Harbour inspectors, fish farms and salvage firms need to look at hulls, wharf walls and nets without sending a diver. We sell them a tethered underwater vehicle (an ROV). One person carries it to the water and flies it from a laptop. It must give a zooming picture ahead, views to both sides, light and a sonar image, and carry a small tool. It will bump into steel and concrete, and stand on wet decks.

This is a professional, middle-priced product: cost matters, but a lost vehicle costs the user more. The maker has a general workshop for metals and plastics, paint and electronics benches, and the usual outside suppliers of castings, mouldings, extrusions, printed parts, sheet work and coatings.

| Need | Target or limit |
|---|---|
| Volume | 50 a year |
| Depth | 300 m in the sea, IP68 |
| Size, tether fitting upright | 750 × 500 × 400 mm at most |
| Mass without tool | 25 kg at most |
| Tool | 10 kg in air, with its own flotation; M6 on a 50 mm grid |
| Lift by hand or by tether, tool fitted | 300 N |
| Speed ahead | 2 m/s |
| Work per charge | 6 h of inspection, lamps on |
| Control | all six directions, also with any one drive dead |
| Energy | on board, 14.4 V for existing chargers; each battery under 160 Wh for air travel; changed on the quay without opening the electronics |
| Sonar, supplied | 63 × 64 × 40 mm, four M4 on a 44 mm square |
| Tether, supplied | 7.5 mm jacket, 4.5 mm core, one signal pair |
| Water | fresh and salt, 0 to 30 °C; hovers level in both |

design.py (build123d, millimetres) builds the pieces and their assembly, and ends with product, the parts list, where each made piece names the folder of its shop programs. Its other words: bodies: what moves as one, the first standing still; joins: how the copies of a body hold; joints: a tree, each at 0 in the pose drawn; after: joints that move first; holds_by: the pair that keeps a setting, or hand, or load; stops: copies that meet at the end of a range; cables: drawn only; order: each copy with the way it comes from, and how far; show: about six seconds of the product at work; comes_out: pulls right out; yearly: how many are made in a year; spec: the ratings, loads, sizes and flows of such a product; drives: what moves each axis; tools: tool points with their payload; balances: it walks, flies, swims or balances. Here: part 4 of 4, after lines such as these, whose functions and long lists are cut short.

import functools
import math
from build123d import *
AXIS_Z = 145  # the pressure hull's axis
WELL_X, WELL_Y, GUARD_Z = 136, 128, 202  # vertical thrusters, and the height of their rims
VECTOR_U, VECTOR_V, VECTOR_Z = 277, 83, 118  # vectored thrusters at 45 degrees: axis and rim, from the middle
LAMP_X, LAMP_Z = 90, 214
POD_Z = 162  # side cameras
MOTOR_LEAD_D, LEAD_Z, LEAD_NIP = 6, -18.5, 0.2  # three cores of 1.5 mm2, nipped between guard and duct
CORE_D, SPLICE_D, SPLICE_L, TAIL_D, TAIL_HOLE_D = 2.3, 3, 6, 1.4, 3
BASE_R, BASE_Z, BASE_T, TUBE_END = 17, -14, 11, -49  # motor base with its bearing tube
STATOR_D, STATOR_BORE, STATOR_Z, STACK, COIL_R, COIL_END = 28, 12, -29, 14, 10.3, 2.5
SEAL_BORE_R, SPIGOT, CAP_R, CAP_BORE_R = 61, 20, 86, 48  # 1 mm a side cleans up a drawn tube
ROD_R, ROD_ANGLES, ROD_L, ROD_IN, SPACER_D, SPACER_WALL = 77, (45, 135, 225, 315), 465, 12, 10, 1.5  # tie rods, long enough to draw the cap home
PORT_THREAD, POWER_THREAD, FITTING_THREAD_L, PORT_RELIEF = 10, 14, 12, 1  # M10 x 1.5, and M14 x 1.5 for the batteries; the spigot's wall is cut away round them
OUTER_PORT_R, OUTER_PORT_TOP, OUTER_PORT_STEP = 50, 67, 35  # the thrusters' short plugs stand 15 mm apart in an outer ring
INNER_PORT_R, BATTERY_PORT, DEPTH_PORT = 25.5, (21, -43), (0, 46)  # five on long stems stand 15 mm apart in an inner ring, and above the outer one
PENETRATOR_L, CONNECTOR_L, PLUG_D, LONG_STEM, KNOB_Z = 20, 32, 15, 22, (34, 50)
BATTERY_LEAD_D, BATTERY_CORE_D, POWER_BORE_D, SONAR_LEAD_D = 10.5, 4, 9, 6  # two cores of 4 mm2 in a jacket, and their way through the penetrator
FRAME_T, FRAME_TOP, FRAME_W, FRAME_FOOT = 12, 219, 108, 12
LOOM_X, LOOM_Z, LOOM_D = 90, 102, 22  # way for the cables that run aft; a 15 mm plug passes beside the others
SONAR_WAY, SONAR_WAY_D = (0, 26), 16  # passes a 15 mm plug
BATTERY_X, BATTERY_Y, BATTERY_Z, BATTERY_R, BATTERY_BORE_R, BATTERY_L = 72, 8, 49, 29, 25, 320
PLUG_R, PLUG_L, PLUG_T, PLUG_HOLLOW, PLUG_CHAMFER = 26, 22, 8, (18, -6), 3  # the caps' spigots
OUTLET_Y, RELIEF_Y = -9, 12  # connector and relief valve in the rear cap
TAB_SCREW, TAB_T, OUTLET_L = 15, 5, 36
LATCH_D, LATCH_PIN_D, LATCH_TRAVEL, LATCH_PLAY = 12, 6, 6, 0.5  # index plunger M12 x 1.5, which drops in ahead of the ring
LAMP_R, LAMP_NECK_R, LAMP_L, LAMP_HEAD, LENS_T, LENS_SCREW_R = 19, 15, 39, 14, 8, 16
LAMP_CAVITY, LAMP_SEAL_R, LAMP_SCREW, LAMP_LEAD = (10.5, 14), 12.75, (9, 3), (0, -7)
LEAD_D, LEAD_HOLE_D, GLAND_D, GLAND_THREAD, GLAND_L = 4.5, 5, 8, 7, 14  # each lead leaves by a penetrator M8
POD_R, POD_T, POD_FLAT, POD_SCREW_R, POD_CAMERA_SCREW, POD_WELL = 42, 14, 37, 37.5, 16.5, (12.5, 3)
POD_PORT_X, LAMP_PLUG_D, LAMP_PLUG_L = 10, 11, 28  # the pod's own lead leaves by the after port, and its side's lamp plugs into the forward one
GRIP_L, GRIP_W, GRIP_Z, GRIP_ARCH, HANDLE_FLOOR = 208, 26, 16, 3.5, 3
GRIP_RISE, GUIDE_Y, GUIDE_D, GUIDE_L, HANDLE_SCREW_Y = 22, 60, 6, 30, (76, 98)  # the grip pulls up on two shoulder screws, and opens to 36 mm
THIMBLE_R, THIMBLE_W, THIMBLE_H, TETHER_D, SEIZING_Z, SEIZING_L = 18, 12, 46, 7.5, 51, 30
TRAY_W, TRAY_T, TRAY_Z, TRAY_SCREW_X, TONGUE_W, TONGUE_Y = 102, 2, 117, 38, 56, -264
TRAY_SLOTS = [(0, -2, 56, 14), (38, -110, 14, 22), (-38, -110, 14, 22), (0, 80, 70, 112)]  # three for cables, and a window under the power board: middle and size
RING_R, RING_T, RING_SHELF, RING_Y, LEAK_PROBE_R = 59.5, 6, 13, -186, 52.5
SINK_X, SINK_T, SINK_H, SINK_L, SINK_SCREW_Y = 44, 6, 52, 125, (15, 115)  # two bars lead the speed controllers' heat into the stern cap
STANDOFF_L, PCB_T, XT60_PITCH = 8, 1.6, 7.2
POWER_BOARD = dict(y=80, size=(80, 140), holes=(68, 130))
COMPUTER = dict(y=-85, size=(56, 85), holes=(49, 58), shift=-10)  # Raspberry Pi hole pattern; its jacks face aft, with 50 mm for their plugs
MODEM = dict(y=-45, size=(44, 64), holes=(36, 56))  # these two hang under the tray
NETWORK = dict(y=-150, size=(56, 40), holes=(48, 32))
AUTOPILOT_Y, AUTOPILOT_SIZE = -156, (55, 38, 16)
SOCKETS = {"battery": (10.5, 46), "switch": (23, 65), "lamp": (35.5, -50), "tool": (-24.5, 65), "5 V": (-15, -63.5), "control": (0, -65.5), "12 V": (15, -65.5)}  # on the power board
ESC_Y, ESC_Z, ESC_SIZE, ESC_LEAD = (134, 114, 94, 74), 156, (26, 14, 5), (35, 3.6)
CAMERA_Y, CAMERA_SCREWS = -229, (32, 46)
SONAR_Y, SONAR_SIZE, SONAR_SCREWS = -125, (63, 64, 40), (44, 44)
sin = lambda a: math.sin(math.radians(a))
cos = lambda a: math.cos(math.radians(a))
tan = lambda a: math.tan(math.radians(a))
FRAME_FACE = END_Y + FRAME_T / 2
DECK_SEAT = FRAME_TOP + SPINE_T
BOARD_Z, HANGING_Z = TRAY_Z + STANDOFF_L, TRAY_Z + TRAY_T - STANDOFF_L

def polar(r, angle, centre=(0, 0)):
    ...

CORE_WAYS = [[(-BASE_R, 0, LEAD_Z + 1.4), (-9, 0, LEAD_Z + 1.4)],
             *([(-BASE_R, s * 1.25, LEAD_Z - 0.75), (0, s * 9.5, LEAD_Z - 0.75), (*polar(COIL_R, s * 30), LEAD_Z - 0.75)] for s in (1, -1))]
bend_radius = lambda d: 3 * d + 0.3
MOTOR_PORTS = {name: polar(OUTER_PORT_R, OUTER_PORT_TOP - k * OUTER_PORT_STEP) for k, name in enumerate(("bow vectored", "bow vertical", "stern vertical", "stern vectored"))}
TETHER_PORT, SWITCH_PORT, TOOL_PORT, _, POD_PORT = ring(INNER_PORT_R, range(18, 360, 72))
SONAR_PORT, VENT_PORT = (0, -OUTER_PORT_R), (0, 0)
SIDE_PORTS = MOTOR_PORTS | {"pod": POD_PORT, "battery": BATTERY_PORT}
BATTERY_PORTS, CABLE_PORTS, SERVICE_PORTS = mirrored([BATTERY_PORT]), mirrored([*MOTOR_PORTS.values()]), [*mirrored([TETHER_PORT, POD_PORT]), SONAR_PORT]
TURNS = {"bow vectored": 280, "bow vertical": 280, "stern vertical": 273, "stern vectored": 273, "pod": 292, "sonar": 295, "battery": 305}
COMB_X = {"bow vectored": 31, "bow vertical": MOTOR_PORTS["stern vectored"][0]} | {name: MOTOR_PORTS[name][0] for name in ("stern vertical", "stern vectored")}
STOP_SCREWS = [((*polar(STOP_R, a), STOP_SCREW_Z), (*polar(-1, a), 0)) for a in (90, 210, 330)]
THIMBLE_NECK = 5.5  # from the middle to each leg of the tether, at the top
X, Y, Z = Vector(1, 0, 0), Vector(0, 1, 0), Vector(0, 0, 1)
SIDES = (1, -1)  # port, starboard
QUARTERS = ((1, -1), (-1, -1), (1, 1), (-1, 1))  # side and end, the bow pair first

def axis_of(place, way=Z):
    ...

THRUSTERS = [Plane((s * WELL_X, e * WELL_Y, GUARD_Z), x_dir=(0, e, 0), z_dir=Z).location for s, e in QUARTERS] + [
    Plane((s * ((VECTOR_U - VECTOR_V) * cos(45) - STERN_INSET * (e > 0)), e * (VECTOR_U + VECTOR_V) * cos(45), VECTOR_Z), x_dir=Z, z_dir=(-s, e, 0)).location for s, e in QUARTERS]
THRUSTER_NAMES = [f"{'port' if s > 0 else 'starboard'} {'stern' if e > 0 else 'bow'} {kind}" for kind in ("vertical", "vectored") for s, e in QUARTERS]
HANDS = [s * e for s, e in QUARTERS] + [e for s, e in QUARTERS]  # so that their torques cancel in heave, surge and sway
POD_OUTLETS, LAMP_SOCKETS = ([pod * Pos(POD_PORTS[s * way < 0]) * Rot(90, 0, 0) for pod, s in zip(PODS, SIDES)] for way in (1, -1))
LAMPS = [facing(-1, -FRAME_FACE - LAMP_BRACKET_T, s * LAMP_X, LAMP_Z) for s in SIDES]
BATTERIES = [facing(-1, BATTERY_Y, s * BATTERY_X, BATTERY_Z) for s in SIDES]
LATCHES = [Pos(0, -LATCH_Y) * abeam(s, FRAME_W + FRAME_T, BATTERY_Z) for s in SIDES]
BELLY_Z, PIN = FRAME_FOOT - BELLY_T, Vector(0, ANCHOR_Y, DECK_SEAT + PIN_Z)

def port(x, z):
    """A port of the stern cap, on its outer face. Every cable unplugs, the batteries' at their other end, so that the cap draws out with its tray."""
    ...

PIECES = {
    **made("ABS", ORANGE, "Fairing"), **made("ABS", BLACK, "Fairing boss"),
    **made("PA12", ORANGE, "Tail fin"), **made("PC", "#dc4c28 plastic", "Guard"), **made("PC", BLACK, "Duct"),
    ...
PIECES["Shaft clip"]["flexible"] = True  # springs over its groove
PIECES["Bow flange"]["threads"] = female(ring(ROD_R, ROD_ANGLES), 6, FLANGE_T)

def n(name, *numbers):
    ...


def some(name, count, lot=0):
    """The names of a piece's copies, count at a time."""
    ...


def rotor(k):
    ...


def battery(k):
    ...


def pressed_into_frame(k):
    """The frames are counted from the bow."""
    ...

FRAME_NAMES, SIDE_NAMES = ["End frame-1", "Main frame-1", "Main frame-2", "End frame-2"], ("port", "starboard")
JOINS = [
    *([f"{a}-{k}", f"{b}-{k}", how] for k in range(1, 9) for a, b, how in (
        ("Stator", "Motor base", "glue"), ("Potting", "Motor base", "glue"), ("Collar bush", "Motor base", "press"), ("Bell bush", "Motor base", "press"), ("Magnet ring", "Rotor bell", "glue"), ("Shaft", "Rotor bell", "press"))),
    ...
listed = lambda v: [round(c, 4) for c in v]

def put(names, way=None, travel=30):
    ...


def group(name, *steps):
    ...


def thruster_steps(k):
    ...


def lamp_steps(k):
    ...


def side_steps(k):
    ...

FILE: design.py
def battery_steps(k):
    one = lambda piece: f"{piece}-{k + 1}"
    return [group(f"front cap {k + 1}", put(one("Battery front cap")), put(some("Battery seal", 2, k), Y), put(one("Pull tab"), -Y), put(some("Pull tab screw", 2, k), -Y, 45)),
            group(f"rear cap {k + 1}", put(one("Battery rear cap")), put(some("Battery seal", 2, k + 2), -Y), put([one("Battery connector"), one("Relief valve")], Y), put(one("Battery pack"), -Y), put(one("Battery pad"), -Y)),
            group(f"battery {k + 1}", put(one("Battery tube")), put(one("Stop ring"), -Y, 90),
                  *(put(screw, axis_of(BATTERIES[k], -Vector(way)), 10) for screw, (_, way) in zip(some("Stop ring screw", 3, k), STOP_SCREWS)), put(f"@rear cap {k + 1}", Y, BATTERY_L), put(f"@front cap {k + 1}", -Y),
                  put(n("Battery lock screw", 4 * k + 1, 4 * k + 3), Z, 10), put(n("Battery lock screw", 4 * k + 2, 4 * k + 4), -Z, 10))]


def frame_steps(k):
    """Bushes and dowels go in from the forward face, the dowels with their slots upright."""
    ways = {"Fairing insert": Z, "Bracket nut": Y if k == 0 else -Y}
    return group(f"frame {k + 1}", put(FRAME_NAMES[k]), *(put(part, ways.get(part.split("-")[0], -Y), 15) for part in pressed_into_frame(k)))


threaded_on = lambda names: put(names, Y, ROD_L)
ORDER = [
    *(step for k in range(8) for step in thruster_steps(k)),
    *(step for k in range(2) for step in (lamp_steps(k), *side_steps(k), *battery_steps(k))),
    *(frame_steps(k) for k in range(4)),
    *(group(f"heat sink {k + 1}", put(f"Heat sink-{k + 1}"), put(some("Speed controller", 4, k), -X * s)) for k, s in enumerate(SIDES)),
    group("tray", put("Tray-1"), put(some("Standoff", 4) + some("Computer standoff", 4), -Z, 15), put(some("Standoff", 12)[4:], Z, 15), put("Tray ring-1", -Y, 110),
          put(some("Ring screw", 2), Z, 100), put("Leak probe-1", Y, 10), put("Camera-1", Z, 100), put(some("Camera screw", 4), -Z, 50),
          put(["Power board-1", "Computer-1", "Autopilot-1"], Z, 100), put(some("Board screw", 4) + some("Computer screw", 4), Z, 100),
          put(["Modem-1", "Network switch-1"], -Z, 50), put(some("Board screw", 12)[4:], -Z, 50), put(["@heat sink 1", "@heat sink 2"], Z, 100), put(some("Tray screw", 4), -Z, 50)),
    group("stern", put("Stern cap-1"), put(n("Hull seal", 3, 4), -Y),
          put([*some("Penetrator", 2), *some("Cable connector", len(CABLE_PORTS)), *some("Service connector", len(SERVICE_PORTS)), "Vent plug-1", "Depth sensor-1", "Main switch-1"], Y, 25),
          put("Anode-2", Y, 80), put("Anode screw-2", Y, 80), put("@tray", -Y), put(some("Heat sink screw", 4), -Y, 20)),
    group("port", put("Clear cover-1"), put("Window seal-1", -Y), put("Window-1", -Y), put("Bezel-1", -Y), put(some("Bezel screw", 4), -Y)),
    group("belly", put("Belly plate-1"), put(some("Payload nut", 6), Z, 15), put("Sonar-1", Z), put(some("Sonar screw", 4), -Z)),
    group("grip", put("Handle grip-1"), put("Grip core-1", Y, GRIP_L)),
    group("handle", put("Handle base-1"), put(some("Handle insert", 4), -Z, 10), put("@grip", Z), put(some("Grip screw", 2), -Z, 35)),
    group("spine", put("Spine-1"), put("@handle", Z), put(some("Handle screw", 4), -Z), put(some("Anchor lug", 2), Z), put(some("Lug screw", 4), Z, 45),
          put("Thimble-1", Z, 40), put("Anchor bolt-1", X, 40), put("Anchor nut-1", -X)),
    group("fairing", put("Fairing-1"), put(some("Fairing boss", 4), -Z, 130)),
    *(group(f"{THRUSTER_NAMES[k + 4]} with bracket", put(f"@{THRUSTER_NAMES[k + 4]}"), put(f"Thruster bracket-{k + 1}", Z), put(some("Vectored thruster screw", 2, k), Z)) for k in range(4)),

    put("Bow flange-1"), put("Anode-1", -Z), put("Anode screw-1", -Z), put(n("Hull seal", 1, 2), Y), put(some("Tie rod", 4), Y, 45), put("Hull tube-1", Y, ROD_L),
    *(threaded_on(names) for names in (
        some("Cap spacer", 4), "@frame 1", some("Bush washer", 4), some("End spacer", 4), some("Fore float", 2),
        "@frame 2", some("Bush washer", 4, 1), some("Main spacer", 4), some("Main float", 2), some("Main float", 2, 1),
        "@frame 3", some("Bush washer", 4, 2), some("End spacer", 4, 1), some("Aft float", 2), "@frame 4")),
    put("Jack plate-1", -X, 60), put("Jack plate-2", X, 60),
    put(some("Frame washer", 4), Y, 60), put(some("Frame nut", 4), Y, 60),  # these clamp bushes and spacers metal to metal, and stay on when the hull is opened
    put("@stern", Y, 540), put(some("Tie rod washer", 4), Y), put(some("Tie rod nut", 4), Y), put(some("Jack screw", 2), Y, 50),
    put("Cable comb-1", Y, 80), put(some("Comb screw", 2), Y, 80),  # it stays on when the hull is opened: a spanner reaches the lower nuts from the side
    put(["@lamp 1", "@lamp 2"], Z, 70), put(some("Lamp foot screw", 4), -Y, 50),
    put("Hull seal-5", -Y, 80), put("@port", -Y, 80), put(some("Cover washer", 6), -Y, 70), put(some("Cover screw", 6), -Y, 95), put("Hood-1", -Y, 45), put(some("Hood screw", 4), -Y, 45),
    *(step for k, s in enumerate(SIDES) for step in (put(f"@side {k + 1}", X * s, 90), put(some("Side plate screw", 4, k), X * s, 110))),
    put("@belly", -Z, 60), put(some("Belly screw", 4), -Z),
    *(step for k, (s, e) in enumerate(QUARTERS) for step in (
        {"put": [f"@{THRUSTER_NAMES[k]}"], "path": [[0, -1.2 * e, 0], [0, 0, 120]]}, put(some("Vertical thruster washer", 2, k), Y * e), put(some("Vertical thruster screw", 2, k), Y * e),
        put(f"@{THRUSTER_NAMES[k + 4]} with bracket", Y * e, 140), put(some("Bracket screw", 2, k), Y * e))),
    put("@spine", Z), put(some("Spine screw", 8), Z), put("Tail fin-1", Y), put(some("Fin washer", 2), Y), put(some("Fin screw", 2), Y),
    put(some("Stern float", 2), Z, 70), put(some("Float washer", 4), Y, 15), put(some("Float screw", 4), Y, 55),
    put("@fairing", Z, 200), put(some("Fairing screw", 4), Z, 45), {"put": ["Seizing-1"], "in_place": "wound"},
    *(step for k, s in enumerate(SIDES) for step in (put(f"@battery {k + 1}", -Y, 520), put([f"Battery latch-{k + 1}", f"Latch pin-{k + 1}"], X * s),
                                                       put(some("Trim weight", 2, k), X * s), put(some("Trim screw", 2, k), X * s, 40))),
]


# ================================================================ cables
def cable(d, *points, finish="black rubber", body="frame"):
    """A run through corner points, each corner bent at three diameters."""
    p, r = [Vector(q) for q in points], bend_radius(d)
    way = [(b - a).normalized() for a, b in zip(p, p[1:])]
    through = [(p[0], way[0])]
    for corner, a, b in zip(p[1:], way, way[1:]):
        half = a.get_angle(b) / 2
        if half > 0.01:
            through += [(corner - a * r * tan(half), a), (corner + (b - a).normalized() * r * (1 / cos(half) - 1), (a + b).normalized()), (corner + b * r * tan(half), b)]
    through.append((p[-1], way[-1]))
    return {"d": d, "finish": finish, "through": [[body, listed(at), listed(along)] for at, along in through]}


def side_cables(s):
    """Outside the hull on one side: each runs aft in the loom, dives under the stern thruster's jet, and rises to its plug. The lamp's ends at the pod."""
    at = lambda x, y, z: Vector(s * x, y, z)
    lead = lambda k, r=BASE_R: (THRUSTERS[k + (s < 0)] * Pos(-r, 0, LEAD_Z)).position
    lane = lambda name, y: at(polar(6.5, LANES[name][0], (LOOM_X, LOOM_Z))[0], y, polar(6.5, LANES[name][0], (LOOM_X, LOOM_Z))[1])
    heights = dict.fromkeys(MOTOR_PORTS, CONNECTOR_L) | {"pod": CONNECTOR_L + LONG_STEM, "battery": 2}
    ends = {name: port(s * x, z) + Y * heights[name] for name, (x, z) in SIDE_PORTS.items()}
    into = lambda name: [Vector(ends[name].X, TURNS[name], ends[name].Z), ends[name]]

    def rise(name, x, z):
        up, y = COMB_X.get(name, SIDE_PORTS[name][0]), TURNS[name]
        return [at(x, y, z), at(up, y, z), at(up, y, ends[name].Z - 26), *into(name)]

    def home(name):
        (x, z), mitre = LANES[name][1], (lane(name, 0).Z - LOOM_Z) * tan(22.5)
        return [lane(name, FRAME_FACE + 11 + mitre), at(x, FRAME_FACE + 48 + mitre, z), *rise(name, x, z)]

    drop = lambda name, x, y: [at(x, y, lane(name, y).Z), lane(name, y), *home(name)]
    lamp, pod_x, outlet_z = (LAMPS[s < 0] * Pos(*LAMP_LEAD, LAMP_L - LAMP_CAVITY[1] + PCB_T)).position, FRAME_W + FRAME_T + POD_T / 2, BATTERY_Z + OUTLET_Y
    socket, fork = LAMP_SOCKETS[s < 0].position, at(pod_x, POD_PORT_X, POD_Z - 11)
    return [cable(MOTOR_LEAD_D, lead(0), lead(0, WELL_Y - 48), *drop("bow vertical", WELL_X, -48)),
            cable(MOTOR_LEAD_D, lead(2), lead(2, WELL_Y - 48), *drop("stern vertical", WELL_X, 48)),
            cable(MOTOR_LEAD_D, lead(4), lead(4, 72), at(126, -218, 60), lane("bow vectored", -214), *home("bow vectored")),
            cable(MOTOR_LEAD_D, lead(6), lead(6, 68), *rise("stern vectored", 100, VECTOR_Z - 68)),
            cable(LEAD_D, lamp, at(LAMP_X, -164, lamp.Z), lane("pod", -164), lane("pod", -52), socket - Z * (LAMP_PLUG_L + 20), socket - Z * LAMP_PLUG_L),
            cable(LEAD_D, fork, *drop("pod", pod_x, POD_PORT_X)),
            *(cable(1.2, *(p + X * dx for p in (fork - Y, at(pod_x, POD_PORT_X - 1, POD_Z), at(pod_x, -POD_PORT_X, POD_Z), socket + Z * GLAND_THREAD)), finish=finish)
              for dx, finish in ((1, RED), (-1, "black rubber"))),
            cable(2, fork + Y, at(pod_x, POD_PORT_X + 1, POD_Z + 1), at(pod_x + POD_T / 2, POD_PORT_X - 1, POD_Z + 2)),
            cable(BATTERY_LEAD_D, at(BATTERY_X, BATTERY_Y + BATTERY_L / 2 + PLUG_T + OUTLET_L, outlet_z), at(BATTERY_X, TURNS["battery"], outlet_z), *into("battery"))]


def tether_cables():
    """The tether's braid and jacket end in an eye round the thimble; its core leaves them there and goes on slack, by way of a tied coil."""
    rise = lambda way, z: ["frame", listed(PIN + Vector(0, way * THIMBLE_NECK, z)), [0, 0, way]]
    leg = lambda way: ["frame", listed(PIN + Vector(0, way * (THIMBLE_NECK + 1.6), THIMBLE_H - 6)), listed((0, -sin(15), way * cos(15)))]
    eye = [["frame", listed(PIN + Vector(0, *polar(THIMBLE_R, a))), listed((0, *polar(1, a + 90)))] for a in range(165, 376, 30)]
    top = SEIZING_Z + SEIZING_L
    gland, branch = port(*TETHER_PORT) + Y * (CONNECTOR_L + LONG_STEM), PIN + Y * THIMBLE_R
    coil = [(202 + 1.3 * k, 181 + y, 170 + z) for k, (y, z) in enumerate([(15, -15), (-15, -15), (-15, 15), (15, 15)] * 2)]
    down = [rise(-1, top + 40), rise(-1, top), rise(-1, SEIZING_Z + 1), leg(-1)]
    core = cable(4.5, branch, (0, branch.Y, 269), (9, 211, 269), (9, 211, 250), (7, 203, 234), (7, 203, 216), (44, 203, 216), (62, 203, 228), (112, 203, 228), (160, 203, 212), (193, 196, 196),
                 *coil[:-1], (200, 200, 183), (172, 214, 186), (146, 238, 194), (80, 237, 194), (64, 237, 160), (64, gland.Y + 16, 160), gland + Y * 16, gland, finish=YELLOW)
    return [{"d": TETHER_D, "finish": YELLOW, "through": [*down, *eye, leg(1), rise(1, SEIZING_Z + 1), rise(1, top)]}, core | {"through": down + eye[:-1] + core["through"]}]


def motor_leads(place):
    """The cable's three cores in the potting, and the winding's tails that rise to their splices."""
    at = lambda *p: (place * Pos(*p)).position
    return [*(cable(CORE_D, *(at(*p) for p in way), finish="#2a62b8 plastic") for way in CORE_WAYS),
            *(cable(TAIL_D, at(*way[-1]), at(*way[-1][:2], STATOR_Z + COIL_END), finish="copper") for way in CORE_WAYS)]


def inside_cables():
    inner = lambda x, z, s=1: port(s * x, z) - Y * FITTING_THREAD_L
    socket = lambda name, s=1, dx=0: Vector(s * SOCKETS[name][0] + dx, POWER_BOARD["y"] + SOCKETS[name][1], BOARD_Z + PCB_T)
    computer = lambda x, y, z: Vector(x, COMPUTER["y"] + y, BOARD_Z + PCB_T + z)
    under = lambda board, x, y, z: Vector(x, board["y"] + y, HANGING_Z - PCB_T - z)
    pilot = lambda x, y: Vector(x, AUTOPILOT_Y + y, TRAY_Z + TRAY_T + AUTOPILOT_SIZE[2])
    level = lambda p, z: Vector(p.X, p.Y, z)
    arch = lambda d, a, b, z, finish="black rubber": cable(d, a, level(a, z), level(b, z), b, finish=finish)
    head_on = lambda p, run=12: [p + Y * run, p]
    slot, rear, esc_face = TRAY_SLOTS[0][1], CAMERA_Y + 35, SINK_X - ESC_SIZE[2]
    esc_x, (esc_foot, esc_top) = SINK_X - ESC_SIZE[2] / 2, (ESC_Z + way * ESC_SIZE[0] / 2 for way in (-1, 1))
    runs = []
    for s, side in zip(SIDES, SIDE_NAMES):
        for k, (at, y) in enumerate(zip(MOTOR_PORTS.values(), ESC_Y)):
            start, x, z = inner(*at, s), s * (esc_face - 6), esc_top - 2 - 6.5 * k
            clear = inner(*polar(CAP_BORE_R - 10, OUTER_PORT_TOP - k * OUTER_PORT_STEP), s) - Y * (SPIGOT - 2)  # of the spigot's wall and the heat sink's foot
            top, signal = Vector(s * esc_x, y, esc_top), pilot(s * (16 + 2 * k), 12)
            runs += [cable(MOTOR_LEAD_D, start, clear, (x, 162, z), (x, y + 16, z), (s * esc_face, y + 2, z), finish="#2a62b8 plastic"),
                     *(cable(3.6, (top.X, y + dy, esc_foot), (s * ESC_LEAD[0], y + dy, BOARD_Z + PCB_T), finish=finish) for dy, finish in ((ESC_LEAD[1], RED), (-ESC_LEAD[1], "black rubber"))),
                     cable(1.2, top, level(top, esc_top + 10 - 2 * k), level(signal, esc_top + 10 - 2 * k), signal, finish="white plastic")]
        for way, finish in ((s, RED), (-s, "black rubber")):
            beside = X * way * (BATTERY_CORE_D / 2 + 0.1)
            start, plug = inner(*BATTERY_PORT, s) + Y * (FITTING_THREAD_L + 2) + beside, socket("battery", s, way * XT60_PITCH / 2)
            pole = Vector(s * BATTERY_X, BATTERY_Y + BATTERY_L / 2 - PLUG_L, BATTERY_Z + OUTLET_Y) + beside  # from the pack to its connector
            runs += [cable(BATTERY_CORE_D, start, (start.X, 160, start.Z), (plug.X, 160, 163), level(plug, 163), plug, finish=finish),
                     cable(BATTERY_CORE_D, pole, pole + Y * (PLUG_L + PLUG_T - 16), finish=finish, body=f"{side} battery")]
        lamp, usb = (inner(*POD_PORT, s) + X * s * dx for dx in (1.5, -1.5))
        along = lambda x: [(s * x, 176, lamp.Z), (s * x, 160, lamp.Z), (s * x, 148, 139)]
        runs += [cable(2.5, lamp, lamp - Y * 10, *along(31), (s * 31, 62, 139), level(socket("lamp", s) + Y * 16, 148), level(socket("lamp", s), 148), socket("lamp", s)),
                 cable(3, usb, usb - Y * 11, *along(27.5), (s * 27.5, 0, 139), *head_on(computer(-9 + 9 * s, 42.5, 11), 16))]
    for apart, finish in ((X * 1.25, RED), (X * -1.25, "black rubber")):  # the pairs of main switch, depth sensor and leak probe
        probe, (x, y, *_) = Vector(-4, RING_Y + RING_T + 3, AXIS_Z - LEAK_PROBE_R), TRAY_SLOTS[2]
        runs += [*(cable(1.6, *(p + apart for p in (inner(*at), level(end, inner(*at).Z), end)), finish=finish) for at, end in ((SWITCH_PORT, socket("switch")), (DEPTH_PORT, pilot(0, -12)))),
                 cable(1.2, *(Vector(p) + apart for p in (probe, probe + Y * 10, (x, y - 20, 104), (x, y - 5, 104), (x, y - 5, 142), (x, y - 20, 142), level(pilot(-20, -8), 142), pilot(-20, -8))), finish=finish)]
    tether, tool, sonar = inner(*TETHER_PORT), inner(*TOOL_PORT), inner(*SONAR_PORT)
    x, y, *_ = TRAY_SLOTS[1]
    return runs + [
        # tether, tool and sonar
        cable(2.5, tether, tether - Y * 8, (6, 190, 140), (6, 178, 108), (6, 20, 108), *head_on(under(MODEM, 0, 29, 5), 20)),
        cable(2.5, tool + Z * 2, level(socket("tool"), tool.Z + 2), socket("tool"), finish=RED),
        cable(3, tool - Z, tool - Vector(0, 8, 1), (-6, 190, 140), (-6, 178, 108), (-6, 146, 108), (-37, 100, 108), (-37, -85, 108), *head_on(under(NETWORK, -20, 10, 4), 20)),
        cable(2, sonar + Z * 2, (0, 170, sonar.Z + 2), (0, 170, 170), (0, 110, 170), level(socket("12 V"), 170), socket("12 V"), finish=RED),
        cable(3, sonar - Z, (0, 190, sonar.Z - 1), (0, 150, 92), (0, -95, 92), *head_on(under(NETWORK, 8, 18.5, 4))),
        # 12 V, 5 V and the autopilot's leads
        cable(2, socket("12 V", 1, 2.5), level(socket("12 V", 1, 2.5), 162), (8, rear, 162), finish=RED),
        cable(2, socket("12 V", 1, -2.5), level(socket("12 V", 1, -2.5), 146), (12, slot + 2, 146), (12, slot + 2, under(MODEM, 0, 0, 8).Z), under(MODEM, 12, 11, 8), finish=RED),
        arch(2.5, socket("5 V", 1, -2.5), computer(-24.5, 10, 8), 150, RED), arch(2, socket("5 V", 1, 2.5), pilot(-8, 0), 156, RED),
        cable(2, socket("5 V"), level(socket("5 V"), 146), (-15, slot + 2, 146), (-25, slot + 2, 102), (-25, -100, 102), (-12, -112, 105), *head_on(under(NETWORK, -12, 18.5, 4), 8), finish=RED),
        arch(3, socket("control"), pilot(0, 8), 160), arch(2, pilot(-12, 12), computer(-24.5, -25, 8), 146),
        # Ethernet
        cable(3, computer(18, 42.5, 6), (18, slot - 2, computer(0, 0, 6).Z), (26, slot - 2, 104), (26, -100, 104), *head_on(under(NETWORK, 20, 10, 4), 20)),
        cable(3, under(MODEM, 0, -32, 6), under(MODEM, 0, -50, 6), *head_on(under(NETWORK, -4, 18.5, 4))),
        cable(3, (18, rear, 150), (18, rear + 16, 150), (x, -150, 150), (x, y + 4, 150), (x, y + 4, under(NETWORK, 0, 0, 4).Z), under(NETWORK, x, 0, 4), under(NETWORK, 24, 0, 4))]


# Electrics
# - Battery rail, 12 to 16.8 V: two 4S4P packs of 40 A, each with its own fuse, by a 10.5 mm cable of 2 x 4 mm2 through an M14 connector and an M14 penetrator to the power board.
#   There each passes a shunt and an ideal diode, so that neither charges the other. The autopilot reads both shunts and the rail's voltage,
#   and scales all thrust down to hold each pack to 30 A, and to 38 A for ten seconds.
#   The main switch on the stern cap drives the board's four MOSFETs: opened, it cuts every rail and so all drives.
# - Eight thrusters, 14 A rated and 25 A peak: one 30 A sensorless speed controller each, with its own 30 A fuse, 2.5 mm2 pair and autopilot output;
#   three phases of 1.5 mm2 in a 6 mm cable, inside and outside the hull. They have no brakes and no encoders.
#   The packs give four thrusters their rated current without end, or three their peak; all eight never have full power at once.
# - Braking: the ideal diodes let nothing back into the packs. So each speed controller has a stored ramp of 200 ms from full throttle to none, which holds
#   on reversing and on a lost link too, and the water takes the rotor's 2.7 J. Should the rail still pass 18 V, the board's chopper switches a fused 1 ohm
#   resistor across it, 320 W. The surge diode starts at 20 V, and sees only spikes; every load on the rail bears 26 V or more.
# - 12 V rail, 1.67 A, from a converter module that takes 9 to 36 V: camera, modem, and the sonar, whose cable has cores for power and for Ethernet.
# - 5 V rail, 3 A, from the board: computer, network switch, autopilot; the side cameras by USB from the computer.
# - Lamps, 1.1 A each, 9 to 36 V: battery rail through a 2 A fuse each, dimmed by the autopilot's control lead. One 4.5 mm cable of seven cores goes to each pod:
#   four for its camera, and three that go on to the lamp's socket there. Lamp and pod each have a single lead with a plug of its own, which passes the frames' holes.
#   Out of the water each lamp's driver folds its current back, and holds its board to 70 C.
# - Tool connector: battery rail through a 3 A fuse, and Ethernet. It carries a blank while no tool is fitted.
# - On the power board no lead fits a socket with other pins: XT60 for the packs, XT30 for the tool, JST VH for 5 V, JST PH for the main switch,
#   and JST XH with two poles for 12 V, three for the lamps and five for the autopilot.
# - Depth sensor and leak probe: autopilot inputs. Camera, sonar, tool, computer and modem meet at the network switch; the modem talks over the tether's pair.
YELLOW, RED = "#e6dc28 plastic", "#c0281e plastic"
# each cable's place round the loom, and its x and z under the stern thruster's jet
LANES = {"stern vertical": (0, (89, 64)), "bow vertical": (72, (82, 71)), "bow vectored": (216, (75, 57)), "pod": (288, (82, 57))}
SONAR_GLAND = port(*SONAR_PORT) + Y * (CONNECTOR_L + LONG_STEM)
CABLES = [*side_cables(1), *side_cables(-1), *tether_cables(), *inside_cables(), *(run for place in THRUSTERS for run in motor_leads(place)),
          cable(SONAR_LEAD_D, (0, SONAR_Y + SONAR_SIZE[1] / 2, SONAR_WAY[1]), (0, TURNS["sonar"], SONAR_WAY[1]), (0, TURNS["sonar"], SONAR_GLAND.Z), SONAR_GLAND)]


def spun(up, ahead, to_port):
    """The propellers' angles after so many turns of each kind of thrust. One that turns with its hand pulls toward its cone."""
    turns = [up] * 4 + [-e * ahead + s * e * to_port for s, e in QUARTERS]
    return {name: 360 * t * hand for name, t, hand in zip(THRUSTER_NAMES, turns, HANDS)}


product = {
    "name": "Eight-thruster inspection ROV",
    "yearly": 50,
    "pieces": PIECES,
    "bodies": {"frame": [], **{f"{name} rotor": rotor(k) for k, name in enumerate(THRUSTER_NAMES)}, "grip": ["Handle grip-1", "Grip core-1", *some("Grip screw", 2)],
               **{f"{side} latch": [f"Latch pin-{k + 1}"] for k, side in enumerate(SIDE_NAMES)}, **{f"{side} battery": battery(k) for k, side in enumerate(SIDE_NAMES)}},
    "joins": JOINS,
    "joints": [*({"name": name, "type": "hinge", "on": "frame", "moves": f"{name} rotor", "at": listed((place * Pos(0, 0, STATOR_Z)).position), "axis": listed(axis_of(place))}
                 for name, place in zip(THRUSTER_NAMES, THRUSTERS)),
               {"name": "grip", "type": "slide", "on": "frame", "moves": "grip", "at": [0, 0, DECK_SEAT + GRIP_Z], "axis": [0, 0, 1], "range": [0, GRIP_RISE], "holds_by": "hand"},
               *({"name": f"{side} latch", "type": "slide", "on": "frame", "moves": f"{side} latch", "at": listed(place.position), "axis": listed(axis_of(place)), "range": [0, LATCH_TRAVEL]}
                 for side, place in zip(SIDE_NAMES, LATCHES)),
               *({"name": f"{side} battery", "type": "slide", "on": "frame", "moves": f"{side} battery", "at": listed(place.position), "axis": [0, -1, 0], "range": [0, BATTERY_L],
                  "comes_out": True, "after": {f"{side} latch": LATCH_TRAVEL}, "holds_by": [f"Latch pin-{k + 1}", f"Stop ring-{k + 1}"]} for k, (side, place) in enumerate(zip(SIDE_NAMES, BATTERIES)))],
    "stops": [{"joint": "grip", "at": 0, "between": ["Handle grip-1", "Handle base-1"]}, {"joint": "grip", "at": GRIP_RISE, "between": ["Grip screw-1", "Handle base-1"]},
              *({"joint": f"{side} battery", "at": 0, "between": [f"Stop ring-{k + 1}", "Main frame-1"]} for k, side in enumerate(SIDE_NAMES))],
    # 540 rpm a volt gives 0.0177 N m an ampere: 14 A rated, 25 A peak, 3800 rpm under load
    # 22 N each at the rated current and 38 N at the peak, with the finger guards on; the vectored four drive its 0.086 m2 of front at about 1.2 m/s, and at 1.4 in a burst
    "drives": [{"joint": name, "by": [f"Stator-{k + 1}", f"Magnet ring-{k + 1}"], "rated": 0.25, "peak": 0.44, "speed": 22800} for k, name in enumerate(THRUSTER_NAMES)],
    "tools": [{"on": "Belly plate-1", "at": [0, 0, BELLY_Z], "payload_kg": 10}],
    "balances": True,
    "cables": CABLES,
    "order": ORDER,
    "show": [{"light": True, "seconds": 0.5}, *({"move": spun(*turns), "seconds": 1.5, "steady": True} for turns in ((-3, 0, 0), (-4, 4, 0), (-5, 4, 2), (0, 0, 2)))],
    "spec": {"grams": 20000, "volts": 14.4, "ip": 68, "loads": [{"on": "Belly plate-1", "newtons": 100, "way": [0, 0, -1]},
             {"on": "Handle grip-1", "newtons": 300, "way": [0, 0, 1]}, {"on": "Thimble-1", "newtons": 300, "way": [0, 0, 1]}]},
}
